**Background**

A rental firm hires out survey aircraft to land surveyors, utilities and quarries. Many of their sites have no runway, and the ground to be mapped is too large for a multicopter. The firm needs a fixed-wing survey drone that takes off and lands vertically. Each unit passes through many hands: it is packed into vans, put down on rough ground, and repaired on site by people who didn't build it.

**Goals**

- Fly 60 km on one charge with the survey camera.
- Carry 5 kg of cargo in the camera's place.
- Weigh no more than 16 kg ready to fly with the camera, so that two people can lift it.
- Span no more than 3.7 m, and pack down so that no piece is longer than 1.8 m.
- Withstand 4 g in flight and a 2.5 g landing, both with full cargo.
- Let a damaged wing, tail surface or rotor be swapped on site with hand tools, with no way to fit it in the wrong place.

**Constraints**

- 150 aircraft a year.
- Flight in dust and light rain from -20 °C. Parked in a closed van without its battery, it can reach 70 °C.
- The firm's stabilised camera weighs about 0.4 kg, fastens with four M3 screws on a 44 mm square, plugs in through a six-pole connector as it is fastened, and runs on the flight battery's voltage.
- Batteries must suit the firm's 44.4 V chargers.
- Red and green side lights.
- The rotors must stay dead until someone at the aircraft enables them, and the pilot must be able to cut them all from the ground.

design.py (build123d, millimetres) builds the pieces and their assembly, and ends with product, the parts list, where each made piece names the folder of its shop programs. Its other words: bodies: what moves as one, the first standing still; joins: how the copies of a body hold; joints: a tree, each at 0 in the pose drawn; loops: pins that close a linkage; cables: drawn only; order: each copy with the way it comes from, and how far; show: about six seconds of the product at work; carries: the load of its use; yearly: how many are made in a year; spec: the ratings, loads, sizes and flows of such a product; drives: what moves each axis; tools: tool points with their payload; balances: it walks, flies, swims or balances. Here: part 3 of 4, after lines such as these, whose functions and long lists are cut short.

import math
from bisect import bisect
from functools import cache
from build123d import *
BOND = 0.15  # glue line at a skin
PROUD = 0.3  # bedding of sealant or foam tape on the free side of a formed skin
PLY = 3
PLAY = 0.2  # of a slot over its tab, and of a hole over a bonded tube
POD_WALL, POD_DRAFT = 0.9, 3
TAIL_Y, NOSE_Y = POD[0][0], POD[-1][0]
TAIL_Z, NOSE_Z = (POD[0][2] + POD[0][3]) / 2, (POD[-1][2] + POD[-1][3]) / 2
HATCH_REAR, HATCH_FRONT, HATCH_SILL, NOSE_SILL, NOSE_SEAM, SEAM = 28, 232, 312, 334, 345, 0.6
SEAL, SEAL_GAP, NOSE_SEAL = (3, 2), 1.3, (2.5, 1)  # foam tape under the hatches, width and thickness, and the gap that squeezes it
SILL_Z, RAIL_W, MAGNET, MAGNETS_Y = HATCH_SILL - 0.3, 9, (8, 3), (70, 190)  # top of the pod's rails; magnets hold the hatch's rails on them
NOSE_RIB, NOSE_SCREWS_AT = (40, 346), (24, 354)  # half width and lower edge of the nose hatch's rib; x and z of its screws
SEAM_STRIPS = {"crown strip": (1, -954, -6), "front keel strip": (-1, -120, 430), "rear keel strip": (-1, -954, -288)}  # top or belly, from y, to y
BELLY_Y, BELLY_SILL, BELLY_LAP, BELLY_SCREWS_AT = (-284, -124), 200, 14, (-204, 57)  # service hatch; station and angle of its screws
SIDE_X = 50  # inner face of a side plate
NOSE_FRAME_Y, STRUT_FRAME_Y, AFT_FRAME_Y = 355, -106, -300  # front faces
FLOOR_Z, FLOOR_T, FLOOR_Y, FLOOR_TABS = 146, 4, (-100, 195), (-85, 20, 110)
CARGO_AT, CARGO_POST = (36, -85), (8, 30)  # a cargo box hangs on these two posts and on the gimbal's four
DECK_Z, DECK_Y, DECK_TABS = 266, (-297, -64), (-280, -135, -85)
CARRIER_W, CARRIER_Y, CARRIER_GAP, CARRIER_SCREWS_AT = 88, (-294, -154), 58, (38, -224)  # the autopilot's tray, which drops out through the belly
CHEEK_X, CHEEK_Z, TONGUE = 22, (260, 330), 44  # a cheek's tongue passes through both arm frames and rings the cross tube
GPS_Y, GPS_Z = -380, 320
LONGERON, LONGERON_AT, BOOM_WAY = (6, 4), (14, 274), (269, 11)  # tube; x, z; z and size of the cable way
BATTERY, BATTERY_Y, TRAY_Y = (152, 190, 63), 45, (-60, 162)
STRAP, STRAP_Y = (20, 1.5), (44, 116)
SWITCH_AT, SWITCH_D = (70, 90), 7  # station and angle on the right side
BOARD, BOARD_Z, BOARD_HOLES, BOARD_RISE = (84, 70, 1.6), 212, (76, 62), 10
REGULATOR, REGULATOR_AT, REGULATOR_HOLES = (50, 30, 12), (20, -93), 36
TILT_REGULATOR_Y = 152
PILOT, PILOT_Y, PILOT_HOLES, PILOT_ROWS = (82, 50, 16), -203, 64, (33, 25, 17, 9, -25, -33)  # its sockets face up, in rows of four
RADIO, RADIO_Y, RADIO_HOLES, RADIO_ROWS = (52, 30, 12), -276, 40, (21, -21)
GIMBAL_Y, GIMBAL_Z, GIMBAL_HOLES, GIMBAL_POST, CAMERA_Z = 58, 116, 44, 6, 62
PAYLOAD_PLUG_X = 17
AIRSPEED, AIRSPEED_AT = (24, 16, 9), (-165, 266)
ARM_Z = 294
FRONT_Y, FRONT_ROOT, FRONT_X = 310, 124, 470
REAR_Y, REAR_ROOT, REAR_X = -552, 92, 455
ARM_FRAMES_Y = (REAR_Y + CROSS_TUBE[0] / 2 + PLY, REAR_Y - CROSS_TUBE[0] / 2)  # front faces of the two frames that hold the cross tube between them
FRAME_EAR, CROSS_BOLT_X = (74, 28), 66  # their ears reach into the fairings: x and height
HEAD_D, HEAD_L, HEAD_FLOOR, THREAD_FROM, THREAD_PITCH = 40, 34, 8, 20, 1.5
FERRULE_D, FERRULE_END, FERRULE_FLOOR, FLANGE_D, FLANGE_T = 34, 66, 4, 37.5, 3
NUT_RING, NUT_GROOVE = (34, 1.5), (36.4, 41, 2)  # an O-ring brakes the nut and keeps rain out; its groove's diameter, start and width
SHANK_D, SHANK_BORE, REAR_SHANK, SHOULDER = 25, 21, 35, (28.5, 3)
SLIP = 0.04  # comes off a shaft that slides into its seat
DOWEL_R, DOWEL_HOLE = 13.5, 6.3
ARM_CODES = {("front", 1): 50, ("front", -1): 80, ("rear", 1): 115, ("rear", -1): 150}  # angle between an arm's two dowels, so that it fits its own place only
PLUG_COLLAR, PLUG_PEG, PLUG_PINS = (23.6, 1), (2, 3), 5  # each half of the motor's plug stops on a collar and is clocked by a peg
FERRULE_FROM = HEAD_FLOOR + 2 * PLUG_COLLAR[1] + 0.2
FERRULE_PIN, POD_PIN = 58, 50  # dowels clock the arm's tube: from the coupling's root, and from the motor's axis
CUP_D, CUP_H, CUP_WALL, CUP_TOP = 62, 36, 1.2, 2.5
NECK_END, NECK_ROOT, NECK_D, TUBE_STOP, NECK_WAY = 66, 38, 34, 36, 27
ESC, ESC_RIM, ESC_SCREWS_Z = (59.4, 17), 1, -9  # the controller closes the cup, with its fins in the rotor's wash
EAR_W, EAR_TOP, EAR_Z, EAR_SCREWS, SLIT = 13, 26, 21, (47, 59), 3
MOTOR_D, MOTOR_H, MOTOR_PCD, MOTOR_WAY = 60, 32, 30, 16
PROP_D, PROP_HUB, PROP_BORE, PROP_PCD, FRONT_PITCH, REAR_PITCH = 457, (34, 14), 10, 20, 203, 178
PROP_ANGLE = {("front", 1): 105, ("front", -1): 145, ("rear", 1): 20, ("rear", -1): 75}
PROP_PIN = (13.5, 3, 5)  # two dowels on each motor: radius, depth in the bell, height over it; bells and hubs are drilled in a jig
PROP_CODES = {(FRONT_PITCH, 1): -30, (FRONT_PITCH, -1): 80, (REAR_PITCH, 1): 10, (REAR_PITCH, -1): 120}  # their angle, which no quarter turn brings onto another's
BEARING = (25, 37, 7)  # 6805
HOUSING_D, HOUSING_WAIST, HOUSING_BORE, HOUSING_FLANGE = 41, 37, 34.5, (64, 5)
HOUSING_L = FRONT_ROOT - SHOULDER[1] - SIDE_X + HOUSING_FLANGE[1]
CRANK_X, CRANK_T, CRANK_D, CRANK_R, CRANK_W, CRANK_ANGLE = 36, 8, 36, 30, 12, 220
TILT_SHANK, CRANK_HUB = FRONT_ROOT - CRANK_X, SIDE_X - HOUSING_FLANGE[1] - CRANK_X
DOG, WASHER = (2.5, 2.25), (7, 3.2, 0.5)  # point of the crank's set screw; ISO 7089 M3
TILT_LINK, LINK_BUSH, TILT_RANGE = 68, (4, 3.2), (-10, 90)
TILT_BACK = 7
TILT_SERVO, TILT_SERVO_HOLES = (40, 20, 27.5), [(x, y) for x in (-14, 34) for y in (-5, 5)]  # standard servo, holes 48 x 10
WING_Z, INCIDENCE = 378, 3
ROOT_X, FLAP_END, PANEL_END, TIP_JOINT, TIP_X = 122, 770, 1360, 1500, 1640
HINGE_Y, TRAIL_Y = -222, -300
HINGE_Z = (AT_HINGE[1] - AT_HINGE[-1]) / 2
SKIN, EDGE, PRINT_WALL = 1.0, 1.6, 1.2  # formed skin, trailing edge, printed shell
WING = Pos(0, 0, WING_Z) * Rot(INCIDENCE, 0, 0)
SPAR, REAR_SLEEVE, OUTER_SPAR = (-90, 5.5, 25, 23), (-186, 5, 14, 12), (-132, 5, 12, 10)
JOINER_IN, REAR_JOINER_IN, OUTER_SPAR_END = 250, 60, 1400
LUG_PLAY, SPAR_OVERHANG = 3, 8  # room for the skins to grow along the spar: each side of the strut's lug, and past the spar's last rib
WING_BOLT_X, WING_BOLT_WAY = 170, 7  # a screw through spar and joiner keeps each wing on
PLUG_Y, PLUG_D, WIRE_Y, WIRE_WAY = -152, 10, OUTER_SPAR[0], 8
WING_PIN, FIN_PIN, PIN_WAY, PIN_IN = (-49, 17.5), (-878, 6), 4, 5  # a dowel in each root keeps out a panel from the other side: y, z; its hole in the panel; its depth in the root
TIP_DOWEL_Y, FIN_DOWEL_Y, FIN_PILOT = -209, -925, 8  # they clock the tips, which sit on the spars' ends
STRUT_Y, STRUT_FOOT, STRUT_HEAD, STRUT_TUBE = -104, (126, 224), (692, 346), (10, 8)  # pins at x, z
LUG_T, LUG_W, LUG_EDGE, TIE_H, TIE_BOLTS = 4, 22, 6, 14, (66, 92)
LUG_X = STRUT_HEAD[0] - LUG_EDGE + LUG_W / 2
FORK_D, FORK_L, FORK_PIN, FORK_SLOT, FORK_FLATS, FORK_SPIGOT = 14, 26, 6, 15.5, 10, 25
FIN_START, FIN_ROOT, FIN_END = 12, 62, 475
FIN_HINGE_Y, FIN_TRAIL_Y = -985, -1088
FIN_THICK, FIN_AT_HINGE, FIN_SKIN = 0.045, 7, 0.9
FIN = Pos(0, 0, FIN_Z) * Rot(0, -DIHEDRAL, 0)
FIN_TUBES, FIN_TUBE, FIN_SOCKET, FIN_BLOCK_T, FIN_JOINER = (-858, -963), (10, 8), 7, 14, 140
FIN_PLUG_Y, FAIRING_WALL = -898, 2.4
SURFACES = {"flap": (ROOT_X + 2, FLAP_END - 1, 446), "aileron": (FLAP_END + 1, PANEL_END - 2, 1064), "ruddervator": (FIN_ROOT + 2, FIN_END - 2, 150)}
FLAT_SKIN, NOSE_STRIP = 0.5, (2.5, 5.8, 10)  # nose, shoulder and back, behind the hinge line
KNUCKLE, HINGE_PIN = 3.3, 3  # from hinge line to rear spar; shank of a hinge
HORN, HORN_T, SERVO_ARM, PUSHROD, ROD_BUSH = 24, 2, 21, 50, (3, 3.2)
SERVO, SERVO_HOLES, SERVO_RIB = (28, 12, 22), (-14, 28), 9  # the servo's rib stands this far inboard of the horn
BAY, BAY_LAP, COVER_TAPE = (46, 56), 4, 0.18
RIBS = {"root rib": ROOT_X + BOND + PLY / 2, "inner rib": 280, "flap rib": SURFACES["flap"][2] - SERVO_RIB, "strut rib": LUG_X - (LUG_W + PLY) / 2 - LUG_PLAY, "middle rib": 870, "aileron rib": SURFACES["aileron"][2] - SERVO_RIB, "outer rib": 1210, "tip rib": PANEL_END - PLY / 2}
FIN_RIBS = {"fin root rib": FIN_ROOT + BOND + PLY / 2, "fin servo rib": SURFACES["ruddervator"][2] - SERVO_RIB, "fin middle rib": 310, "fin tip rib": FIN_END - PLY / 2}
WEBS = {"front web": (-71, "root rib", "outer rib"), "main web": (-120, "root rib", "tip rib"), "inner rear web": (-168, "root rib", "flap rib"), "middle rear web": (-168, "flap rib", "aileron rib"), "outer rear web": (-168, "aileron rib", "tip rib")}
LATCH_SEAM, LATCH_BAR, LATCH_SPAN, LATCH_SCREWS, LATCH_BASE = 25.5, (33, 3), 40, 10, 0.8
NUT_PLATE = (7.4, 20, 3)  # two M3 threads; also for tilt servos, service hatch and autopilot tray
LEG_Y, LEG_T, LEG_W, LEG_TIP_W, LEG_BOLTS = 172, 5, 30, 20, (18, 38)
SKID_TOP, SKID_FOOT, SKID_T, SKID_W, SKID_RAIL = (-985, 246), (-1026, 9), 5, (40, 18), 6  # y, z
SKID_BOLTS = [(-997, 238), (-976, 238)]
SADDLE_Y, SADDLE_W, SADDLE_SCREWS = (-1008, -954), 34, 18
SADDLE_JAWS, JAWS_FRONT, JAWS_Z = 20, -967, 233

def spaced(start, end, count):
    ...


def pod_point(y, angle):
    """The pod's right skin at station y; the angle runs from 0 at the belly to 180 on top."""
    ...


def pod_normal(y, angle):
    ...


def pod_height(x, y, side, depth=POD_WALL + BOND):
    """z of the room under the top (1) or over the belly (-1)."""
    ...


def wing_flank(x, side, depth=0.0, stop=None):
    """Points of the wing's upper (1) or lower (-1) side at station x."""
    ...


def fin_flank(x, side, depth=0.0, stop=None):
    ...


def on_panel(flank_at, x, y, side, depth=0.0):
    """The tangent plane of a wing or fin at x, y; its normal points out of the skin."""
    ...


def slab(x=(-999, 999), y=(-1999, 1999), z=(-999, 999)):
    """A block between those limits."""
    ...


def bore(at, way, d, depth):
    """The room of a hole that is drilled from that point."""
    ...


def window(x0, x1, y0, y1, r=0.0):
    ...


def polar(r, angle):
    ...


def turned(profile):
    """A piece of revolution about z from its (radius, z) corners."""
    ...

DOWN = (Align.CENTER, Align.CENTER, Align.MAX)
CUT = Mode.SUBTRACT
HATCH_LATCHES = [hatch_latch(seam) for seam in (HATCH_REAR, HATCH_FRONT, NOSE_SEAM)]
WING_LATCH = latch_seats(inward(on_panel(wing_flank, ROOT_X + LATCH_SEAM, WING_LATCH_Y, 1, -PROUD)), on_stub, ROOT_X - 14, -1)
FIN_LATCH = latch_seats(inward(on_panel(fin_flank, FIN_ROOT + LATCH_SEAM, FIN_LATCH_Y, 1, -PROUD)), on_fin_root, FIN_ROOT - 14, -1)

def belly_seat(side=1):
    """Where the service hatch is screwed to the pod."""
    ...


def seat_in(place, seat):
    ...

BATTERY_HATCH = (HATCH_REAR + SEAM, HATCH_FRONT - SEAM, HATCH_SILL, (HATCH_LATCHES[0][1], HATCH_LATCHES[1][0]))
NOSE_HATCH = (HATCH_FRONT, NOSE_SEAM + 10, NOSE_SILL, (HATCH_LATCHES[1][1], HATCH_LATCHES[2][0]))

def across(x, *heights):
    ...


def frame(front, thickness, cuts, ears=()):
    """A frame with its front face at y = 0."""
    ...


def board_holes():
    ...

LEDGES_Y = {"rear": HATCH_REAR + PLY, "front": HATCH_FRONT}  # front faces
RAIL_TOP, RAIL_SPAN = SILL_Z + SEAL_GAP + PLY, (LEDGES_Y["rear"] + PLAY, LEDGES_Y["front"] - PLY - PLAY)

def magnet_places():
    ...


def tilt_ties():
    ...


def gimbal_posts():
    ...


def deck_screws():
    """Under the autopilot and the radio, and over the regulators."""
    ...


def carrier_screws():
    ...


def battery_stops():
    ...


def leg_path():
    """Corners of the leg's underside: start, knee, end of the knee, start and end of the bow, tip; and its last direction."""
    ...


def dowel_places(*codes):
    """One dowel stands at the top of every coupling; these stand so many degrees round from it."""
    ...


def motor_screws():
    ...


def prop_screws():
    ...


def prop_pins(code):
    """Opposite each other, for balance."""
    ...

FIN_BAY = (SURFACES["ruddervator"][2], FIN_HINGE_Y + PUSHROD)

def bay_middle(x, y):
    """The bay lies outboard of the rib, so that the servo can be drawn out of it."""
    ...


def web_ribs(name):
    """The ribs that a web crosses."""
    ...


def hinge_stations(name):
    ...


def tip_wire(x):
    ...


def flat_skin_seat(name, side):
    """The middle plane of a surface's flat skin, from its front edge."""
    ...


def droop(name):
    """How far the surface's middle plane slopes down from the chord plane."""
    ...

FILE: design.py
PANEL_PINS = [(*polar(2.8, 60 * k), 1) for k in range(6)]  # x, y, diameter
MOTOR_PINS = [(side * x, y, d) for x, y, d in ((4.5, -1, 4), (2, 6, 1)) for side in (1, -1)]


def socket_body(d, length, pins):
    """Its face lies at z = 0 and its body below."""
    return bore((0, 0, 0), (0, 0, -1), d, length) - [bore((x, y, 0), (0, 0, -1), pin + 0.1, 6) for x, y, pin in pins]


def plug_pins(pins):
    return [bore((x, y, 0), (0, 0, -1), pin, PLUG_PINS) for x, y, pin in pins]


def plug_body(d, length, pins):
    return bore((0, 0, 0), (0, 0, 1), d, length) + plug_pins(pins)


def keyed(body, way):
    """A half of the motor's plug, with its collar, and the ear that carries its peg."""
    with BuildPart() as half:
        add(body)
        with BuildSketch():
            Circle(PLUG_COLLAR[0] / 2)
            with Locations((0, 1 - DOWEL_R)):
                SlotCenterToCenter(2, 4.5, rotation=90)
            Circle(SHANK_BORE / 2 - 1, mode=CUT)
        extrude(amount=way * PLUG_COLLAR[1])
        add(bore((0, -DOWEL_R, 0), (0, 0, way), PLUG_PEG[0], PLUG_COLLAR[1] + PLUG_PEG[1]))
    return half.part


def push_switch():
    return turned([(0, -19), (1.5, -19), (1.5, -14), (SWITCH_D / 2, -14), (SWITCH_D / 2, 0), (5.5, 0), (5.5, 1.8), (3.5, 1.8), (3.5, 3), (2, 3), (2, 6), (0, 6)])


def gimbal_base():
    """Its top plate lies at z = 0; four rubber dampers carry the pan motor, and its pins meet the payload socket."""
    with BuildPart() as base:
        with BuildSketch():
            RectangleRounded(GIMBAL_HOLES + 10, GIMBAL_HOLES + 10, 5)
            with GridLocations(GIMBAL_HOLES, GIMBAL_HOLES, 2, 2):
                Circle(1.7, mode=CUT)
        extrude(amount=-2)
        with Locations((0, 0, -2)), PolarLocations(14, 4):
            Cylinder(4, 6, align=DOWN)
        with Locations((0, 0, -8)):
            Cylinder(19, 5, align=DOWN)
            Cylinder(4.03, 5, align=DOWN, mode=CUT)
        add([Pos(PAYLOAD_PLUG_X, 0, PLUG_PINS) * pin for pin in plug_pins(PANEL_PINS)])
    return base.part


def gimbal_yoke():
    """About the pitch axis, x; a pitch motor is on each arm."""
    top = GIMBAL_Z - CAMERA_Z - 13.1
    with BuildPart() as yoke:
        with BuildSketch(Plane.XZ):
            add(window(-38, 38, 0, top - 6, 5))
            add(window(-32, 32, -1, top - 11), mode=CUT)
        extrude(amount=9, both=True)
        add([bore((0, 0, top), (0, 0, -1), 34, 7), bore((0, 0, top), (0, 0, 1), 8, 5), bore((-32, 0, 0), (-1, 0, 0), 38, 22), bore((32, 0, 0), (1, 0, 0), 38, 22)])
        add(bore((-38, 0, 0), (1, 0, 0), 8.06, 76), mode=CUT)
    return yoke.part


def gimbal_camera():
    with BuildPart() as camera:
        Box(63.8, 42, 36)
        fillet(camera.edges().filter_by(Axis.X), 8)
        add(bore((-37.9, 0, 0), (1, 0, 0), 8, 75.8))
        add(turned([(0, -17), (18, -17), (18, -30), (20, -31), (20, -40), (17, -40), (15, -37), (0, -38)]))
    return camera.part


def antenna_jack():
    """SMA bulkhead jack, 1/4-36; its flange bears at z = 0."""
    return turned([(0, 8), (2, 8), (2, 2), (5, 2), (5, 0), (3.175, 0), (3.175, -10), (0, -10)])


def antenna():
    """A whip on a knuckle; its coupling nut begins at z = 0 and the whip points along x."""
    whip = turned([(0, 0), (6, 0), (6, 30), (5.5, 34), (4.5, 190), (3, 194), (0, 194)])
    with BuildPart() as piece:
        Cylinder(5.5, 12, align=DOWN)
        with Locations((0, 0, -15)):
            Sphere(6.5)
        add(Pos(0, 0, -15) * Rot(0, 90, 0) * whip)
        Hole(3.175, 7.5)
    return piece.part


def tip_light():
    """A drop-shaped lens that lies along y, with its flat back at x = 0."""
    with BuildPart() as light:
        with BuildSketch():
            with BuildLine():
                Spline((0, 20), (8, 8), (10, -6), (0, -36))
                Line((0, -36), (0, 20))
            make_face()
        extrude(amount=4, both=True)
    return light.part


def rubber_foot():
    """Pushed over the leg's tip, which ends at z = 0; x lies across the leg's thickness."""
    with BuildPart() as foot:
        add(slab((-LEG_T / 2 - 2, LEG_T / 2 + 2), (-LEG_TIP_W / 2 - 2, LEG_TIP_W / 2 + 2), (-FOOT_SOLE, 10)))
        fillet(foot.edges().filter_by(Axis.Y).group_by(Axis.Z)[0], 3.9)
        add(slab((-LEG_T / 2, LEG_T / 2), (-LEG_TIP_W / 2, LEG_TIP_W / 2), (0, 11)), mode=CUT)
    return foot.part


FOOT_SOLE = 4 + (leg_path()[0][-1].Y + polar(LEG_T / 2, 90 - leg_path()[1])[1] - 4) / math.sin(math.radians(leg_path()[1]))  # reaches the floor


# ---------------------------------------------------------------- the order of assembly, which also places every copy
# Screws in tapped metal or plain nuts take medium thread locker, of a grade that is safe for ASA; the other bolts have lock nuts.
# Glue is epoxy; on bearings and on dowels in metal it is retaining compound, and under servo covers, receivers and airspeed sensor double-sided tape
# Joiners, sleeves, spars and fin blocks are bonded in a rigging jig, whose mandrels hold their pitch to 0.03; the play of their holes takes up the rest.
# Each spar of a wing or fin is bonded to its innermost rib only; the others are bedded on the waxed tube and slide along it as the skins grow with heat.
# Strut forks, root plugs and their sockets are bonded, and spar and joiner drilled for their screw, in one master jig, which sets their places alike on all aircraft.
AIRFRAME = "airframe"
PLACES, BODIES, JOINS = {}, {AIRFRAME: []}, []
JOINTS, LOOPS, DRIVES, CABLES = [], [], [], []
HAND = {1: "right", -1: "left"}
X, Y, Z = Vector(1, 0, 0), Vector(0, 1, 0), Vector(0, 0, 1)
HERE = Location()
LEAN = Pos(0, FRONT_Y, ARM_Z) * Rot(TILT_BACK, 0, 0) * Pos(0, -FRONT_Y, -ARM_Z)
POWER, SERVO_LEAD = ("red", "black"), ("brown", "red", "orange")


def seat(at, up, along=None):
    return Plane(origin=at, x_dir=along, z_dir=up).location


class Stage:
    """A run of assembly steps. Places are given for the right side, in the stage's own frame; a left stage mirrors them."""

    def __init__(self, name, side=1, frame=HERE, body=AIRFRAME):
        self.name, self.side, self.frame, self.body, self.steps = name, side, frame, body, []

    def way(self, v):
        v = Plane(self.frame).from_local_coords(Vector(v)) - self.frame.position
        return [round(c, 5) for c in (self.side * v.X, v.Y, v.Z)]

    def point(self, p):
        p = Plane(self.frame).from_local_coords(Vector(p))
        return [round(c, 4) for c in (self.side * p.X, p.Y, p.Z)]

    def axis(self, v):
        """A turning axis: its mirror image turns the other way."""
        return [self.side * c for c in self.way(v)]

    def copy(self, piece, place=HERE, flip="y", body=None, **joins):
        """flip: the piece's axis that a mirror reverses; the piece is symmetric that way, or has a left hand of its own."""
        p = Plane(self.frame * place)
        if self.side < 0:
            origin, x, z = (Vector(-v.X, v.Y, v.Z) for v in (p.origin, p.x_dir, p.z_dir))
            p = Plane(origin, -x if flip == "x" else x, -z if flip == "z" else z)
        PLACES.setdefault(piece, []).append(p.location)
        name = f"{piece}-{len(PLACES[piece])}"
        BODIES.setdefault(body or self.body, []).append(name)
        for kind, others in joins.items():
            join([name], others, kind)
        return name

    def moves(self, way, travel, path):
        if path:
            return {"path": [self.way(v) for v in path]}
        return {} if way is None else {"from": self.way(Vector(way).normalized()), "travel": round(travel)}

    def step(self, names, way=None, travel=0, path=None, **more):
        self.steps.append({"put": names, **self.moves(way, travel, path), **more})

    def put(self, piece, place=HERE, way=None, travel=0, path=None, **more):
        name = self.copy(piece, place, **more)
        self.step([name], way, travel, path)
        return name

    def take(self, other, way=None, travel=0, path=None):
        """Puts in what was built aside."""
        self.steps += [{"group": other.name, "steps": other.steps}, {"put": ["@" + other.name], **other.moves(way, travel, path)}]

    def screws(self, piece, points, out, body=None):
        """Screws or nuts that bear at these points and come from out."""
        names = [self.copy(piece, seat(p, out), body=body) for p in points]
        self.step(names, out, 5 + float(piece.rpartition("x")[2] if "x" in piece else 4))
        return names

    def bolts(self, screw, nut_name, points, out, grip):
        self.screws(screw, points, out)
        return self.screws(nut_name, [Vector(p) - Vector(out) * grip for p in points], -Vector(out))

    def hinge(self, name, on, at, axis, limits=None):
        JOINTS.append({"name": name, "type": "hinge", "on": on, "moves": name, "at": self.point(at), "axis": self.axis(axis), **({"range": limits} if limits else {})})

    def pad(self, on, at, wall):
        """A hard point under the skin, for the screws of a latch, keeper or hatch; under the pod's crown its corners bear."""
        under = at.offset(-PROUD - wall - BOND)
        if abs(at.origin.X) < 1:
            corners = [under.from_local_coords((x, NUT_PLATE[1] / 2, 0)) for x in (-NUT_PLATE[0] / 2, NUT_PLATE[0] / 2)]
            under = under.offset(min(pod_height(NUT_PLATE[1] / 2, p.Y, 1, wall) - p.Z for p in corners) * at.z_dir.Z)
        return self.put("Nut plate", under.location, -at.z_dir, 8, glue=on)

    def latch(self, seats, keeper_screw="Button screw M3x6"):
        """Latch and keeper are drawn shut, with the sprung bail stretched by 0.5, so that it pulls with 50 N."""
        self.step([self.copy(piece, at.location) for piece, at in zip(("Draw latch", "Latch keeper"), seats)], seats[0].z_dir, 12)
        for at, screw in zip(seats, ("Button screw M3x6", keeper_screw)):
            self.screws(screw, [at.from_local_coords((0, y, LATCH_BASE)) for y in (-LATCH_SCREWS / 2, LATCH_SCREWS / 2)], at.z_dir)

    def cable(self, d, finish, *points, first=None, last=None):
        """A lead through these corners, bent to 3.3 diameters."""
        p = [Vector(q) for q in points]
        ways = [(b - a).normalized() for a, b in zip(p, p[1:])]
        through = [(p[0], ways[0])]
        for corner, a, b in zip(p[1:], ways, ways[1:]):
            back = max(3.3 * d * math.tan(math.radians(a.get_angle(b)) / 2), d)
            through += [(corner - a * back, a), (corner + b * back, b)]
        through.append((p[-1], ways[-1]))
        through = [t for t, before in zip(through, [None, *through]) if not before or (t[0] - before[0]).dot(t[1]) > 0.5]
        bodies = [first or self.body] * (len(through) - 1) + [last or first or self.body]
        CABLES.append({"d": d, "finish": finish, "through": [[b, self.point(q), self.way(v)] for b, (q, v) in zip(bodies, through)]})

    def wires(self, d, colours, across, *points, **bodies):
        """The cores of one lead, side by side."""
        for k, colour in enumerate(colours):
            self.cable(d, f"{colour} rubber", *(Vector(p) + Vector(across).normalized() * d * (k - (len(colours) - 1) / 2) for p in points), **bodies)


def join(these, those, kind="glue"):
    JOINS.extend([a, b, kind] for a in these for b in those)


def coupling(y, root):
    """The frame of an arm: z runs outward from its coupling's root, y up."""
    return seat((root, y, ARM_Z), X, Y)


def pod_coupling(stage, socket_name, at, body):
    """The motor's socket, in the pod's half of a coupling."""
    stage.put("Motor socket", at * Pos(0, 0, HEAD_FLOOR + PLUG_COLLAR[1]), X, 50, flip="x", body=body, glue=[socket_name])

def side_unit(side):
    """A side plate with one tilt drive."""
    s, tilt = Stage(f"{HAND[side]} side", side), f"{HAND[side]} tilt"
    plate = s.put("Side plate", Pos(SIDE_X + PLY / 2, 0, 0), flip="x")
    flange, arm = SIDE_X - HOUSING_FLANGE[1], LEAN * coupling(FRONT_Y, FRONT_ROOT)
    housing = s.put("Bearing housing", coupling(FRONT_Y, flange), -X, HOUSING_L + 5, glue=[plate])
    races = []
    for x, way in ((flange, -X), (flange + HOUSING_L - BEARING[2], X)):
        at = coupling(FRONT_Y, x)
        races.append(s.copy("Bearing inner ring", at, body=tilt))
        s.step([s.copy("Bearing outer ring", at, glue=[housing]), races[-1]], way, 12)
    shaft = s.put(f"{HAND[side].title()} tilt shaft", arm, X, TILT_SHANK + 5, flip="x", body=tilt, glue=races)
    pod_coupling(s, shaft, arm, tilt)
    crank_way, pivot = Vector(0, *polar(1, CRANK_ANGLE + TILT_BACK)), Vector(CRANK_X, FRONT_Y, ARM_Z)
    s.put("Tilt crank", seat(pivot, X, crank_way), -X, 14, body=tilt)
    s.put("Dog screw M4x8", seat(pivot + X * CRANK_T / 2 - crank_way * (SHANK_D - SLIP) / 2, -crank_way), -crank_way, 12, body=tilt)
    output, arm_body, link_body = Vector(SIDE_X, FRONT_Y, ARM_Z - TILT_LINK), tilt + " servo", tilt + " link"
    servo = [s.copy("Tilt servo", seat(output, -X, -Y)), s.copy("Tilt servo arm", seat(output, -X, crank_way), body=arm_body)]
    s.step(servo, -X, 32)
    s.step([s.copy("Nut plate", seat(output + (PLY, -u, 0), -X, Y), glue=[plate]) for u, v in TILT_SERVO_HOLES if v > 0], X, 8)
    s.screws("Screw M3x10", [output + (-2.5, -u, v) for u, v in TILT_SERVO_HOLES], -X)
    pin = pivot + crank_way * CRANK_R
    s.step([s.copy("Link bush", seat(p, -X), body=body) for p, body in ((pin, tilt), (pin - Z * TILT_LINK, arm_body))], -X, 10)
    s.put("Tilt link", seat(pin - X * 0.1, -X, -Z), -X, 10, body=link_body)
    s.screws("Screw M3x10", [pin - X * LINK_BUSH[1]], -X, tilt)
    s.screws("Screw M3x8", [pin - X * LINK_BUSH[1] - Z * TILT_LINK], -X, arm_body)
    s.hinge(tilt, AIRFRAME, pivot, -X, [angle + TILT_BACK for angle in TILT_RANGE])
    s.hinge(arm_body, AIRFRAME, output, -X)
    s.hinge(link_body, tilt, pin, -X)
    LOOPS.append({"between": [link_body, arm_body], "at": s.point(pin - Z * TILT_LINK), "axis": s.axis(X)})
    DRIVES.append({"joint": tilt, "by": servo, "rated": 4, "peak": 6, "speed": 300})
    return s, plate


def avionics():
    s = Stage("avionics")
    plate = s.put("Avionics deck", Pos(0, 0, DECK_Z))
    s.step([s.copy("Nut plate", Pos(x, y, DECK_Z + PLY + NUT_PLATE[2]), glue=[plate]) for x, y in across(*CARRIER_SCREWS_AT)], Z, 8)
    for piece, x in (("Servo regulator", REGULATOR_AT[0]), ("Avionics regulator", -REGULATOR_AT[0])):
        s.put(piece, seat((x, REGULATOR_AT[1], DECK_Z), -Z, Y), -Z, 20)
    s.screws("Button screw M3x8", [(x, y, DECK_Z + PLY) for x, y in deck_screws()[1]], Z)
    s.put("Command receiver", seat((0, REGULATOR_AT[1], DECK_Z + PLY), Z, Y), Z, 12, glue=[plate])
    return s, plate


def service_bay(main):
    """Autopilot and radio go in through the belly on their tray, and the hatch closes under them."""
    s = Stage("autopilot tray")
    s.put("Autopilot tray", Pos(0, 0, DECK_Z - PLY))
    s.put("Autopilot", seat((0, PILOT_Y, DECK_Z), Z, Y), Z, 20)
    s.put("Telemetry radio", Pos(0, RADIO_Y, DECK_Z), Z, 20)
    s.screws("Button screw M3x8", [(x, y, DECK_Z - PLY) for x, y in deck_screws()[0]], -Z)
    main.take(s, path=[-Z * 20, Y * (sum(BELLY_Y) - sum(CARRIER_Y)) / 2, -Z * 140])
    main.screws("Button screw M3x10", [(x, y, DECK_Z - PLY) for x, y in carrier_screws()], -Z)
    main.put("Service hatch", HERE, -Z, 90)
    for at in map(belly_seat, HAND):
        main.screws("Button screw M3x6", [at.from_local_coords((0, y, POD_WALL)) for y in (-LATCH_SCREWS / 2, LATCH_SCREWS / 2)], at.z_dir)


BOARD_Y = HATCH_FRONT - BOARD_RISE


def power_unit():
    s = Stage("power unit")
    plate = s.put("Hatch front frame", Pos(0, HATCH_FRONT + PLY, 0))
    s.put("Front ledge", Pos(0, LEDGES_Y["front"], 0), -Y, 10, glue=[plate])
    posts = [s.copy("Board spacer", seat((x, BOARD_Y, z), Y)) for x, z in board_holes()]
    s.step(posts, -Y, 10)
    s.screws("Button screw M3x8", [(x, HATCH_FRONT + PLY, z) for x, z in board_holes()], Y)
    s.put("Power board", seat((0, BOARD_Y, BOARD_Z), -Y, X), -Y, 10)
    s.screws("Button screw M3x6", [(x, BOARD_Y - BOARD[2], z) for x, z in board_holes()], -Y)
    return s, plate


def battery_bay(plates):
    s = Stage("battery bay")
    plate = s.put("Hatch rear frame", Pos(0, HATCH_REAR, 0), glue=plates)
    s.put("Rear ledge", Pos(0, LEDGES_Y["rear"], 0), Y, 10, glue=[plate])
    tray = s.put("Battery tray", Pos(0, 0, DECK_Z), Y, 100, glue=[plate, *plates])
    s.step([s.copy("Battery stop", Pos(0, y, DECK_Z + PLY), glue=[tray]) for y in battery_stops()], Z, 10)
    s.put("Tilt regulator", seat((0, TILT_REGULATOR_Y, DECK_Z), -Z, X), -Z, 20)
    s.screws("Button screw M3x8", [(x, y, DECK_Z + PLY) for x, y in across(REGULATOR_HOLES / 2, TILT_REGULATOR_Y)], Z)
    return s, plate


def rear_frame():
    """Carries the rear arms and the tail."""
    s = Stage("rear frame")
    shelf = s.put("Receiver deck", Pos(0, 0, GPS_Z))
    s.put("Satellite receiver", seat((0, GPS_Y, GPS_Z + PLY), Z, Y), Z, 20, glue=[shelf])
    cheeks = [s.put("Rear cheek", Pos(side * (CHEEK_X + PLY / 2), 0, 0), X * side, 10, glue=[shelf]) for side in HAND]
    frames = [s.put(piece, Pos(0, y, 0), way, 50, glue=cheeks) for piece, y, way in (("Aft frame", AFT_FRAME_Y, Y), ("Arm front frame", ARM_FRAMES_Y[0], -Y))]
    cross = s.put("Cross tube", coupling(REAR_Y, 0), X, 170, glue=cheeks)
    frames.append(s.put("Arm frame", Pos(0, ARM_FRAMES_Y[1], 0), -Y, 15, glue=cheeks))
    for side, piece in ((1, "Rear socket"), (-1, "Left rear socket")):
        half, at = Stage("", side), coupling(REAR_Y, REAR_ROOT)
        half.steps = s.steps
        pod_coupling(half, half.put(piece, at, X, REAR_SHANK + 5, flip="x", glue=[cross]), at, AIRFRAME)
    reach = ARM_FRAMES_Y[0] - REAR_Y
    for way, piece in ((Y, "Screw M3x40"), (-Y, "Lock nut M3")):
        places = [Vector(x, REAR_Y, z) + way * reach for x, z in across(CROSS_BOLT_X, ARM_Z)]
        s.step([s.copy("Washer M3", seat(p, way)) for p in places], way, 10)
        s.screws(piece, [p + way * WASHER[2] for p in places], way)
    longerons = [s.put("Longeron", seat((x, AFT_FRAME_Y + 2, z), -Y), -Y, 350, glue=frames) for x, z in across(*LONGERON_AT)]
    boom = [s.put(piece, HERE, -Y, 220, glue=longerons) for piece in ("Boom frame", "Front fin block", "Rear fin block")]
    return s, frames, boom


def magnets(s, rail_name, way):
    """They stand out of their rail, half way across the seal's gap."""
    names = [s.copy("Magnet 8x3", seat((x, y, SILL_Z + SEAL_GAP / 2), way), glue=[rail_name]) for x, y in magnet_places()]
    s.step(names, -way, 8)
    return names


def pod_skin(side):
    s = Stage(f"{HAND[side]} pod skin", side)
    half = s.put(f"{HAND[side].title()} pod half", flip="x")
    for at in (seat_in(WING, WING_LATCH[1]), belly_seat()):
        s.pad([half], at, POD_WALL)
    sill = s.put("Sill rail", Pos(0, 0, SILL_Z - PLY / 2), -X, 15, flip="z", glue=[half])
    s.put("Sill seal", Pos(0, 0, SILL_Z + SEAL[1] / 2), Z, 8, flip="z", glue=[sill])
    catches = magnets(s, sill, -Z)
    if side > 0:
        s.pad([half], HATCH_LATCHES[0][0], POD_WALL)
        keeper = HATCH_LATCHES[-1][1]
        s.put("Keeper block", keeper.location, -keeper.z_dir, 8, glue=[half])
        at, out = pod_point(*SWITCH_AT), pod_normal(*SWITCH_AT)
        s.put("Safety switch", seat(at + out * BOND, out), out, 25)
        s.put("Switch nut", seat(at - out * (POD_WALL + BOND), -out), -out, 22)
    return s, half, sill, catches


def tie_screws(main, side):
    """Their heads lie in holes of the side plate, and clamp the housing's flange straight to the ties."""
    main.screws("Button screw M4x12", [(side * SIDE_X, y, z) for y, z in tilt_ties()], X * side)


def fuselage(main):
    """Frames and equipment first; the skins close over them."""
    floor = main.put("Payload floor", Pos(0, 0, FLOOR_Z))
    main.put("Leg bridge", Pos(0, LEG_Y, FLOOR_Z + FLOOR_T), Z, 10, glue=[floor])
    posts = [main.copy("Gimbal post", Pos(x, y, GIMBAL_Z)) for x, y in gimbal_posts()]
    units = {side: side_unit(side) for side in HAND}
    plates = [plate for _, plate in units.values()]
    main.take(units[1][0], X, 15)
    ties = [main.copy("Tilt tie", seat((HOUSING_FLANGE[1] - SIDE_X, y, z), X)) for y, z in tilt_ties()]
    main.step(ties, -X, 20)
    tie_screws(main, 1)
    equipment, shelf = avionics()
    main.take(equipment, -X, 110)
    main.take(units[-1][0], X, 30)
    tie_screws(main, -1)
    join(plates, [floor, shelf])
    main.put("Airspeed sensor", seat((-SIDE_X - PLY, *AIRSPEED_AT), -X, Y), -X, 12, glue=plates[1:])
    frames = [main.put("Nose frame", Pos(0, NOSE_FRAME_Y, 0), Y, 10, glue=plates), main.put("Strut frame", Pos(0, STRUT_FRAME_Y, 0), Z, 290, glue=plates)]
    main.step([main.copy("Strut backing", Pos(x, STRUT_FRAME_Y - PLY, z), glue=frames[1:]) for x, z in across(sum(TIE_BOLTS) / 2, STRUT_FOOT[1])], -Y, 10)
    main.put("Strut tie", seat((0, STRUT_Y, STRUT_FOOT[1]), Y, X), X, 200, glue=frames[1:])
    main.bolts("Screw M3x16", "Lock nut M3", [(x, STRUT_Y + LUG_T / 2, z) for at in TIE_BOLTS for x, z in across(at, STRUT_FOOT[1])], Y, LUG_T + 2 * PLY)
    bay, middle = battery_bay(plates)
    main.take(bay, Z, 290)
    power, front = power_unit()
    main.take(power, Z, 200)
    rear, rear_frames, boom = rear_frame()
    main.take(rear, -Y, 15)
    join(plates, [front, rear_frames[0]])
    frames += [middle, front, *rear_frames, boom[0]]
    carriers = {"crown strip": [frames[1], *rear_frames, *boom[:2]], "front keel strip": [frames[0], front], "rear keel strip": [*rear_frames, *boom[:2]]}
    strips = [main.put(name.capitalize(), HERE, Z * side, 15, glue=carriers[name]) for name, (side, *_) in SEAM_STRIPS.items()]
    halves, catches = [], []
    for side in HAND:
        s, half, sill, pair = pod_skin(side)
        main.take(s, X, 175)
        join([half], [*frames, *strips, plates[side < 0], *halves])
        join([sill], [middle, front])
        halves.append(half)
        catches += pair
    for end, y in LEDGES_Y.items():
        main.put(f"{end.title()} seal", Pos(0, y, 0), Z, 120, glue=[f"{end.title()} ledge-1"])
    main.put("Nose seal", Pos(0, 0, NOSE_SILL), Z, 50, glue=halves)
    booms = []
    for side in HAND:
        booms.append(main.put(f"{HAND[side].title()} boom half", HERE, X * side, 45, glue=[*boom, *strips[::2], *booms]))
    main.put("Nose cap", seat((0, NOSE_Y + BOND, NOSE_Z), Y), Y, 10, glue=halves)
    main.put("Pitot tube", seat((0, NOSE_Y - 20, NOSE_Z), Y), Y, 40, glue=["Nose cap-1"])
    tail = Stage("tail end")
    cap = tail.put("Tail cap", seat((0, TAIL_Y - 3 - BOND, TAIL_Z), Y), glue=booms)
    tail.put("Antenna jack", seat((0, TAIL_Y - BOND, TAIL_Z), Y), Y, 20, glue=[cap])
    tail.put("Antenna", seat((0, TAIL_Y - 3 - BOND, TAIL_Z), Y, -Z), -Y, 12)
    main.take(tail, -Y, 20)
    main.step([main.copy("Cargo post", Pos(x, y, FLOOR_Z - CARGO_POST[1])) for x, y in across(*CARGO_AT)], -Z, 35)
    main.screws("Button screw M4x10", [(x, y, FLOOR_Z + FLOOR_T) for x, y in across(*CARGO_AT)], Z)
    main.step(posts, -Z, 35)
    main.screws("Button screw M3x10", [(x, y, FLOOR_Z + FLOOR_T) for x, y in gimbal_posts()], Z)
    main.put("Payload socket", seat((PAYLOAD_PLUG_X, GIMBAL_Y, GIMBAL_Z), -Z, X), -Z, 40, glue=[floor])
    tubes = (("Centre sleeve", SPAR, -BOND), ("Rear joiner", REAR_SLEEVE, REAR_JOINER_IN), ("Main joiner", SPAR, JOINER_IN))  # the spars butt on the sleeve, which takes the struts' thrust
    *joiners, main_joiner = [main.put(piece, WING * seat((-ROOT_X - inside, y, z), X, Y), X, 2 * ROOT_X + inside + 5) for piece, (y, z, *_), inside in tubes]
    join(joiners, plates)
    join(joiners[:1], [main_joiner])
    service_bay(main)
    return halves, booms, boom[1:], joiners, catches


def linkage(s, name, side, hinge_y, hinge_z, spar, blocks):
    """A control surface, whose hinges go into the rear spar and its blocks."""
    start, end, horn_x = SURFACES[name]
    joint, tail = f"{HAND[side]} {name}", name == "ruddervator"
    g = Stage(joint, side, s.frame * Pos(0, hinge_y, hinge_z) * Rot(droop(name), 0, 0), joint)
    strip = g.put(f"{name.title()} strip", flip="z")
    count = round((end - start) / 160)
    ribs = [g.put("Tail wedge" if tail else "Wing wedge", Pos(x, 0, 0), -Y, 10, flip="x", glue=[strip]) for x in spaced(start + PLY / 2, end - PLY / 2, count + (count + 1) % 2 + 1)]
    ribs.append(g.put("Tail horn" if tail else "Wing horn", Pos(horn_x, 0, 0), -Z, 30, flip="x", glue=[strip]))
    skin = lambda piece, way, *more: g.put(f"{name.title()} {piece}", flat_skin_seat(name, way).location, path=[Z * way * 0.5, -Y * 45], flip="z", glue=[strip, *ribs, *more])
    under = skin("horn skin", -1)
    skin("skin", 1, g.put(f"{name.title()} edge strip", HERE, Z, 10, flip="z", glue=[under]))
    for x, block in zip(hinge_stations(name), blocks):
        level = Pos(x, 0, 0) * Rot(-droop(name), 0, 0) * seat((0, 0, 0), X, Y)
        g.step([g.copy("Hinge fork", level, body=AIRFRAME, glue=[spar, block]), g.copy("Hinge tongue", seat((x, 0, 0), X, Y), glue=[strip])], Y, 20)
    s.hinge(joint, AIRFRAME, (horn_x, hinge_y, hinge_z), X, {"flap": [-10, 28], "aileron": [-22, 28], "ruddervator": [-28, 20]}[name])
    return g


def hinge_blocks(s, name, hinge_y, hinge_z, spar):
    blocks = [s.copy("Hinge block", Pos(x, hinge_y + KNUCKLE + PLY, hinge_z), flip="x", glue=[spar]) for x in hinge_stations(name)]
    s.step(blocks, Z, 25)
    return blocks


def surface_servo(s, name, side, hinge_y, hinge_z, rib_name):
    """Its nuts are bonded to the rib before the skins close."""
    joint, at = f"{HAND[side]} {name}", Vector(SURFACES[name][2] - SERVO_RIB + PLY / 2, hinge_y + PUSHROD, hinge_z)
    servo = [s.copy("Wing servo", seat(at, X, Y)), s.copy("Wing servo arm", seat(at, X, servo_lean()), body=joint + " servo")]
    s.step(servo, X, 26)
    join(s.bolts("Screw M2x8", "Nut M2", [at + (1.5, u, 0) for u in SERVO_HOLES], X, 1.5 + PLY), [rib_name])
    s.hinge(joint + " servo", AIRFRAME, at, X)
    DRIVES.append({"joint": joint, "by": servo, "rated": 1.0, "peak": 1.2, "speed": 350})


def servo_lean():
    """The servo's arm points to where the pushrod from the horn ends."""
    reach = math.hypot(PUSHROD, HORN)
    angle = math.degrees(math.atan2(HORN, PUSHROD) + math.acos((SERVO_ARM**2 + reach**2 - PUSHROD**2) / (2 * SERVO_ARM * reach)))
    return Vector(0, *polar(1, 180 + angle))


def pushrod_and_cover(s, name, side, flank_at, hinge_y, hinge_z, skin):
    joint, x = f"{HAND[side]} {name}", SURFACES[name][2] + HORN_T / 2
    face = on_panel(flank_at, *bay_middle(x - HORN_T / 2, hinge_y + PUSHROD), -1)
    s.put("Servo cover", Plane(face.offset(COVER_TAPE + FLAT_SKIN / 2).origin, face.x_dir, -face.z_dir).location, face.z_dir, 20, flip="z", glue=[skin])
    horn_pin, arm_pin = Vector(x, hinge_y, hinge_z - HORN), Vector(x, hinge_y + PUSHROD, hinge_z) + servo_lean() * SERVO_ARM
    s.put("Pushrod", seat(horn_pin + X * 1.6, X, arm_pin - horn_pin), -Z, 12, body=joint + " rod")
    for pin, body in ((horn_pin, joint), (arm_pin, joint + " servo")):
        s.put("Rod bush", seat(pin, X), X, 5, body=body)
        s.screws("Screw M2x6", [pin + X * ROD_BUSH[1]], X, body)
    s.hinge(joint + " rod", joint, horn_pin, X)
    LOOPS.append({"between": [joint + " rod", joint + " servo"], "at": s.point(arm_pin), "axis": s.axis(X)})


def close_panel(s, side, upper, lower, nose, flip, inside, latch, wall):
    hand = HAND[side].title()
    under = s.put(f"{hand} {lower}", HERE, -Z, 45, flip="x", glue=inside)
    strip = s.put(nose, HERE, Z, 25, flip=flip, glue=[under])
    top = Stage(f"{HAND[side]} {upper}", side, s.frame)
    skin = top.put(f"{hand} {upper}", flip="x", glue=[*inside, strip, under])
    top.pad([skin], latch[0], wall)
    s.take(top, Z, 35)
    return under


def wing(side):
    s, hand = Stage(f"{HAND[side]} wing", side, WING), HAND[side].title()
    spar = s.put("Wing spar", seat((ROOT_X + BOND, *SPAR[:2]), X, Y), flip="x")
    ribs = []
    for name, x in RIBS.items():
        ribs.append(s.put(name.capitalize(), Pos(x, 0, 0), X, max(RIBS["aileron rib"] + SPAR_OVERHANG - x, OUTER_SPAR_END - x if x > RIBS["middle rib"] else 0) + 10, flip="x"))
        if name == "root rib":
            join(ribs, [spar])
            s.put("Panel plug", seat((ROOT_X + BOND, PLUG_Y, HINGE_Z), X, Y), X, 20, flip="x", glue=ribs)
        elif name == "inner rib":
            s.put("Rear sleeve", seat((ROOT_X + BOND, *REAR_SLEEVE[:2]), X), -X, 170, glue=ribs)
        elif name == "strut rib":
            s.put("Strut lug", Pos(LUG_X, *SPAR[:2]) * Rot(-INCIDENCE, 0, 0) * seat((0, 0, 0), X, Y), X, 390, flip="z", glue=[spar])
        elif name == "middle rib":
            s.put("Outer spar", seat((x - PLY / 2, *OUTER_SPAR[:2]), X), X, 10, glue=ribs[-1:])
        elif name[:-4] in SURFACES:
            surface_servo(s, name[:-4], side, HINGE_Y, HINGE_Z, ribs[-1])
    s.put("Nut plate", seat((WING_BOLT_X + LATCH_SCREWS / 2, SPAR[0], SPAR[1] + SPAR[2] / 2 + NUT_PLATE[2]), Z, Y), Z, 10, glue=[spar])
    rib_at = dict(zip(RIBS, ribs))
    webs = [s.put(name.capitalize(), Pos(0, y, 0), Z, 45, glue=[rib_at[key] for key in (first, *web_ribs(name), last)]) for name, (y, first, last) in WEBS.items()]
    rear = s.put("Rear spar", Pos(0, HINGE_Y + KNUCKLE + PLY / 2, 0), -Y, 10, glue=ribs)
    blocks = {name: hinge_blocks(s, name, HINGE_Y, HINGE_Z, rear) for name in ("flap", "aileron")}
    under = close_panel(s, side, "upper skin", "lower skin", f"{hand} nose strip", "x", [*ribs, *webs, rear], WING_LATCH, SKIN)
    for name in blocks:
        s.take(linkage(s, name, side, HINGE_Y, HINGE_Z, rear, blocks[name]), (0, *polar(-1, -droop(name))), 20)
        pushrod_and_cover(s, name, side, wing_flank, HINGE_Y, HINGE_Z, under)
    s.put("Dowel 3x8", seat((PANEL_END - 4, TIP_DOWEL_Y, HINGE_Z), X), X, 10, glue=ribs[-1:])
    tip = s.put(f"{hand} wing tip", HERE, X, 45, flip="x", glue=ribs[-1:])
    winglet = s.put(f"{hand} winglet", HERE, X, 15, flip="x", glue=[tip])
    s.put("Green light" if side > 0 else "Red light", Pos(tip_wire(TIP_X)), X, 10, flip="z", glue=[winglet])
    servo_y = HINGE_Y + PUSHROD + 12
    plug, (flap, aileron) = (ROOT_X + 12, PLUG_Y, HINGE_Z), (SURFACES[n][2] - SERVO_RIB + PLY / 2 - SERVO[2] for n in ("flap", "aileron"))
    wire = [plug, (200, PLUG_Y, HINGE_Z), (250, WIRE_Y, OUTER_SPAR[1])]
    s.wires(1.3, SERVO_LEAD, Y, plug, (330, PLUG_Y, HINGE_Z), (380, servo_y, HINGE_Z), (flap, servo_y, HINGE_Z))
    s.wires(1.3, SERVO_LEAD, Y, *wire, (780, WIRE_Y, OUTER_SPAR[1]), (840, servo_y, HINGE_Z), (aileron, servo_y, HINGE_Z))
    s.wires(1, POWER, Y, *wire, (OUTER_SPAR_END + 15, WIRE_Y, OUTER_SPAR[1]), tip_wire(TIP_JOINT) - X * 12, tip_wire(TIP_JOINT) + X * 12, tip_wire(1560), tip_wire(TIP_X - 42), tip_wire(TIP_X))
    return s


def fin(side):
    s = Stage(f"{HAND[side]} fin", side, FIN)
    spar = s.put("Fin spar", seat((FIN_ROOT + BOND, FIN_TUBES[1], 0), X))
    ribs = []
    for name, x in FIN_RIBS.items():
        ribs.append(s.put(name.capitalize(), Pos(x, 0, 0), X, FIN_END + FIN_PILOT - x + 10, flip="x"))
        if name == "fin root rib":
            join(ribs, [spar])
            s.put("Panel plug", seat((FIN_ROOT + BOND, FIN_PLUG_Y, 0), X, Y), X, 20, flip="x", glue=ribs)
        elif name == "fin servo rib":
            s.put("Fin sleeve", seat((FIN_ROOT + BOND, FIN_TUBES[0], 0), X), -X, 95, glue=ribs)
            surface_servo(s, "ruddervator", side, FIN_HINGE_Y, 0, ribs[-1])
    rear = s.put("Fin rear spar", Pos(0, FIN_HINGE_Y + KNUCKLE + PLY / 2, 0), -Y, 10, glue=ribs)
    blocks = hinge_blocks(s, "ruddervator", FIN_HINGE_Y, 0, rear)
    under = close_panel(s, side, "inner fin skin", "outer fin skin", "Fin nose strip", "z", [*ribs, rear], FIN_LATCH, FIN_SKIN)
    s.take(linkage(s, "ruddervator", side, FIN_HINGE_Y, 0, rear, blocks), -Y, 20)
    pushrod_and_cover(s, "ruddervator", side, fin_flank, FIN_HINGE_Y, 0, under)
    s.put("Dowel 3x8", seat((FIN_END - 4, FIN_DOWEL_Y, 0), X), X, 10, glue=ribs[-1:])
    s.put("Fin tip", HERE, X, FIN_PILOT + 5, flip="z", glue=ribs[-1:])
    end = FIN_BAY[0] - SERVO_RIB + PLY / 2 - SERVO[2]
    s.wires(1.3, SERVO_LEAD, Z, (FIN_ROOT + 12, FIN_PLUG_Y, 0), (FIN_ROOT + 20, FIN_PLUG_Y, 0), (end - 10, FIN_BAY[1] + 14, 0), (end, FIN_BAY[1] + 14, 0))
    return s


def arm(which, side):
    """An arm with its coupling, motor pod, controller, motor and propeller."""
    y, root, x = (FRONT_Y, FRONT_ROOT, FRONT_X) if which == "front" else (REAR_Y, REAR_ROOT, REAR_X)
    body, rotor = f"{HAND[side]} tilt" if which == "front" else AIRFRAME, f"{which} {HAND[side]} rotor"
    s, at, cup = Stage(f"{which} {HAND[side]} arm", side, LEAN if which == "front" else HERE, body), coupling(y, root), Vector(x, y, ARM_Z)
    ferrule = s.put("Ferrule", at, flip="x")
    s.put("Motor plug", at * Pos(0, 0, FERRULE_FROM - PLUG_COLLAR[1]), -X, 20, flip="x", glue=[ferrule])
    stop = FERRULE_FROM + FERRULE_FLOOR
    s.step([s.copy("Dowel 3x12", at * Pos(u, v, stop - 12), glue=[ferrule]) for u, v in dowel_places(ARM_CODES[which, side])], -X, 10)
    pipe = s.put(f"{which.title()} arm tube", at * Pos(0, 0, stop), X, FERRULE_END, flip="x", glue=[ferrule])
    s.put("Dowel 3x6", seat((root + FERRULE_PIN, y, ARM_Z - FERRULE_D / 2 + PLAY), Z), -Z, 10, glue=[ferrule])
    collar = Stage(s.name + " nut", side, s.frame, body)
    collar.put("Collar nut", at)
    collar.put("O-ring", at * Pos(0, 0, NUT_GROOVE[1] + NUT_GROOVE[2] / 2), -X, 25)
    s.take(collar, X, x - root)
    pod = s.put("Motor pod", Pos(cup), X, 35, clamp=[pipe])
    s.put("Dowel 3x6", seat(cup + (-POD_PIN, 0, -NECK_D / 2), Z), -Z, 10, glue=[pod])
    s.bolts("Screw M3x18", "Lock nut M3", [cup + (-u, EAR_W / 2, EAR_Z) for u in EAR_SCREWS], Y, EAR_W)
    base = cup + Z * CUP_H / 2
    hand = side * (1 if which == "front" else -1)
    spin = Pos(base) * Rot(0, 0, PROP_ANGLE[which, side] if side > 0 else 180 - PROP_ANGLE[which, side])
    motor = [s.copy("Motor stator", Pos(base)), s.copy("Motor bell", spin, body=rotor)]
    s.step(motor, Z, 15)
    s.screws("Button screw M4x8", [base + (u, v, -CUP_TOP) for u, v in motor_screws()], -Z)
    s.put("Motor controller", Pos(cup - Z * CUP_H / 2), -Z, 35)
    for out in (Y, -Y):
        s.screws("Button screw M3x6", [cup + out * CUP_D / 2 + Z * ESC_SCREWS_Z], out)
    code = PROP_CODES[FRONT_PITCH if which == "front" else REAR_PITCH, hand]
    s.step([s.copy("Dowel 3x8", spin * Pos(u, side * v, MOTOR_H - PROP_PIN[1]), body=rotor, glue=motor[1:]) for u, v in prop_pins(code)], Z, 10)
    s.put(f"{which.title()} propeller {'CCW' if hand > 0 else 'CW'}", spin * Pos(0, 0, MOTOR_H), Z, 15, body=rotor)
    s.put("Propeller washer", spin * Pos(0, 0, MOTOR_H + PROP_HUB[1]), Z, 10, body=rotor)
    s.screws("Button screw M3x20", [(spin * Pos(u, v, MOTOR_H + PROP_HUB[1] + 2)).position for u, v in prop_screws()], Z, rotor)
    s.hinge(rotor, body, base, Z * hand * side)
    DRIVES.append({"joint": rotor, "by": motor, "rated": 1.3, "peak": 1.8, "speed": 50400})
    plug, top = Vector(root + FERRULE_FROM - PLUG_COLLAR[1] + 12, y, ARM_Z), cup + Z * (ESC[1] - CUP_H / 2)
    lead = [plug, plug + X * 30, cup + (-80, 0, 3), top + (-ESC[0] / 4 - 5, 0, 4)]
    s.wires(4.2, POWER, Y, *lead)
    s.cable(2, "white plastic", *(p + Z * 3.5 for p in lead))
    s.wires(3.4, ("black",) * 3, X, top - Z, base + Z * 2)
    return s


def lift_strut(main, side):
    s, foot, head = Stage(f"{HAND[side]} strut", side), Vector(STRUT_FOOT[0], STRUT_Y, STRUT_FOOT[1]), Vector(STRUT_HEAD[0], STRUT_Y, STRUT_HEAD[1])
    way = (head - foot).normalized()
    pipe = s.put("Strut tube", seat(foot + way * (FORK_L - FORK_PIN), way))
    for pin, out in ((foot, -way), (head, way)):
        s.put("Strut fork", seat(pin + out * FORK_PIN, out, Y.cross(out)), out, FORK_SPIGOT + 5, glue=[pipe])
    main.take(s, Y.cross(way), 20)
    s = Stage("", side)
    s.bolts("Screw M4x16", "Lock nut M4", [pin + Y * FORK_FLATS / 2 for pin in (foot, head)], Y, FORK_FLATS)
    main.steps += s.steps


def leg(main, side):
    s, (points, angle) = Stage(f"{HAND[side]} leg", side), leg_path()
    blade = s.put("Leg", Pos(0, LEG_Y, 0))
    tip, down = points[-1] + Vector(polar(LEG_T / 2, 90 - angle)), Vector(polar(1, -angle))
    down = Vector(down.X, 0, down.Y)
    s.put("Rubber foot", seat((tip.X, LEG_Y, tip.Y), -down, Y.cross(-down)), down, 15, glue=[blade])
    main.take(s, X, 100)
    main.screws("Button screw M4x16", [(side * x, LEG_Y, FLOOR_Z + FLOOR_T + LEG_T) for x in LEG_BOLTS], Z)


def gimbal(main):
    s, pivot = Stage("gimbal"), Vector(0, GIMBAL_Y, CAMERA_Z)
    parts = [s.copy("Gimbal base", Pos(0, GIMBAL_Y, GIMBAL_Z)), s.copy("Gimbal yoke", Pos(pivot), body="camera pan"), s.copy("Gimbal camera", Pos(pivot), body="camera pitch")]
    main.step(parts, -Z, 15)
    main.screws("Button screw M3x8", [(x, y, GIMBAL_Z - 2) for x, y in gimbal_posts()], -Z)
    s.hinge("camera pan", AIRFRAME, (0, GIMBAL_Y, GIMBAL_Z - 13), Z, [-150, 150])
    s.hinge("camera pitch", "camera pan", pivot, X, [-10, 90])
    DRIVES.extend({"joint": joint, "by": pair, "rated": 0.1, "peak": 0.2, "speed": 120} for joint, pair in (("camera pan", parts[:2]), ("camera pitch", parts[1:])))


def lid_with_pads(piece, seats):
    s = Stage(piece.lower())
    lid = s.put(piece)
    for at in seats:
        s.pad([lid], at, POD_WALL)
    return s, lid


def nose_hatch(main):
    """Its two screws are reached from the battery bay."""
    s, lid = lid_with_pads("Nose hatch", NOSE_HATCH[-1])
    rib_name = s.put("Nose hatch rib", Pos(0, HATCH_FRONT + 2 * PLY, 0), -Z, 15, glue=[lid])
    join(s.screws("Nut M3", [(x, HATCH_FRONT + 2 * PLY, z) for x, z in across(*NOSE_SCREWS_AT)], Y), [rib_name])
    main.take(s, Z, 120)
    main.screws("Button screw M3x10", [(x, HATCH_FRONT, z) for x, z in across(*NOSE_SCREWS_AT)], -Y)


def battery_hatch(main, catches):
    """Its rails drop between the ledges and onto the seals."""
    s, lid = lid_with_pads("Battery hatch", BATTERY_HATCH[-1])
    own = []
    for side in HAND:
        half = Stage("", side)
        half.steps = s.steps
        own += magnets(half, half.put("Hatch rail", Pos(0, 0, RAIL_TOP - PLY / 2), -Z, 10, flip="z", glue=[lid]), Z)
    JOINS.extend([a, b, "magnet"] for a, b in zip(own, catches))
    main.take(s, Z, 120)


def aircraft():
    main = Stage("aircraft")
    halves, booms, blocks, joiners, catches = fuselage(main)
    for side in HAND:
        leg(main, side)
    skid = Stage("tail skid")
    skid.put("Tail saddle", glue=booms)
    skid.put("Tail strut", HERE, -Z, 25)
    skid.bolts("Screw M3x25", "Lock nut M3", [(SADDLE_JAWS / 2, y, z) for y, z in SKID_BOLTS], X, SADDLE_JAWS)
    main.take(skid, -Z, 15)
    main.screws("Tapping screw 2.9x16", [(x, FIN_TUBES[1], SKID_TOP[1] + 7.2) for x in (-SADDLE_SCREWS / 2, SADDLE_SCREWS / 2)], -Z)
    gimbal(main)
    for side in HAND:
        root, tail = Stage("", side, WING), Stage("", side, FIN)
        root.steps = tail.steps = main.steps
        stub = root.put("Stub rib", Pos(ROOT_X - BOND - PLY / 2, 0, 0), X, JOINER_IN + 10, flip="x", glue=[halves[side < 0], *joiners])
        root.put("Panel socket", seat((ROOT_X - BOND, PLUG_Y, HINGE_Z), X, Y), X, 20, flip="x", glue=[stub])
        root.put("Dowel 3x12", seat((ROOT_X - BOND - PIN_IN, *WING_PIN), X), X, 15, glue=[stub])
        pins = [tail.put("Fin joiner", seat((FIN_SOCKET, y, 0), X), X, 35, glue=[block]) for y, block in zip(FIN_TUBES, blocks)]
        fairing = tail.put(f"{HAND[side].title()} fin root", HERE, X, FIN_JOINER, flip="x", glue=[booms[side < 0], *pins])
        tail.put(f"{HAND[side].title()} fin fillet", HERE, X, 20, flip="x", glue=[booms[side < 0], fairing])
        tail.put("Panel socket", seat((FIN_ROOT, FIN_PLUG_Y, 0), X, Y), X, 20, flip="x", glue=[fairing])
        tail.put("Dowel 3x12", seat((FIN_ROOT - PIN_IN, *FIN_PIN), X), X, 15, glue=[fairing])
        main.take(fin(side), X, FIN_JOINER)
        tail.latch(FIN_LATCH, "Tapping screw 2.9x9.5")
        main.take(wing(side), X, JOINER_IN + 10)
        root.latch(WING_LATCH)
        root.screws("Screw M3x30", [(WING_BOLT_X, SPAR[0], SPAR[1] - SPAR[2] / 2)], -Z)
        lift_strut(main, side)
        for which in ("front", "rear"):
            main.take(arm(which, side), X, HEAD_L + 5)
    nose_hatch(main)
    main.put("Battery", Pos(0, BATTERY_Y, DECK_Z + PLY), path=[Z * 8, Y * ((HATCH_REAR + HATCH_FRONT) / 2 - BATTERY_Y), Z * 160])
    for y in STRAP_Y:
        main.step([main.copy("Battery strap", Pos(0, y, DECK_Z), tie=["Battery-1", "Battery tray-1"])], in_place="wound")
    battery_hatch(main, catches)
    for seats in HATCH_LATCHES[:-1]:
        main.latch(seats)
    main.latch(HATCH_LATCHES[-1], "Tapping screw 2.9x9.5")
    return main.steps
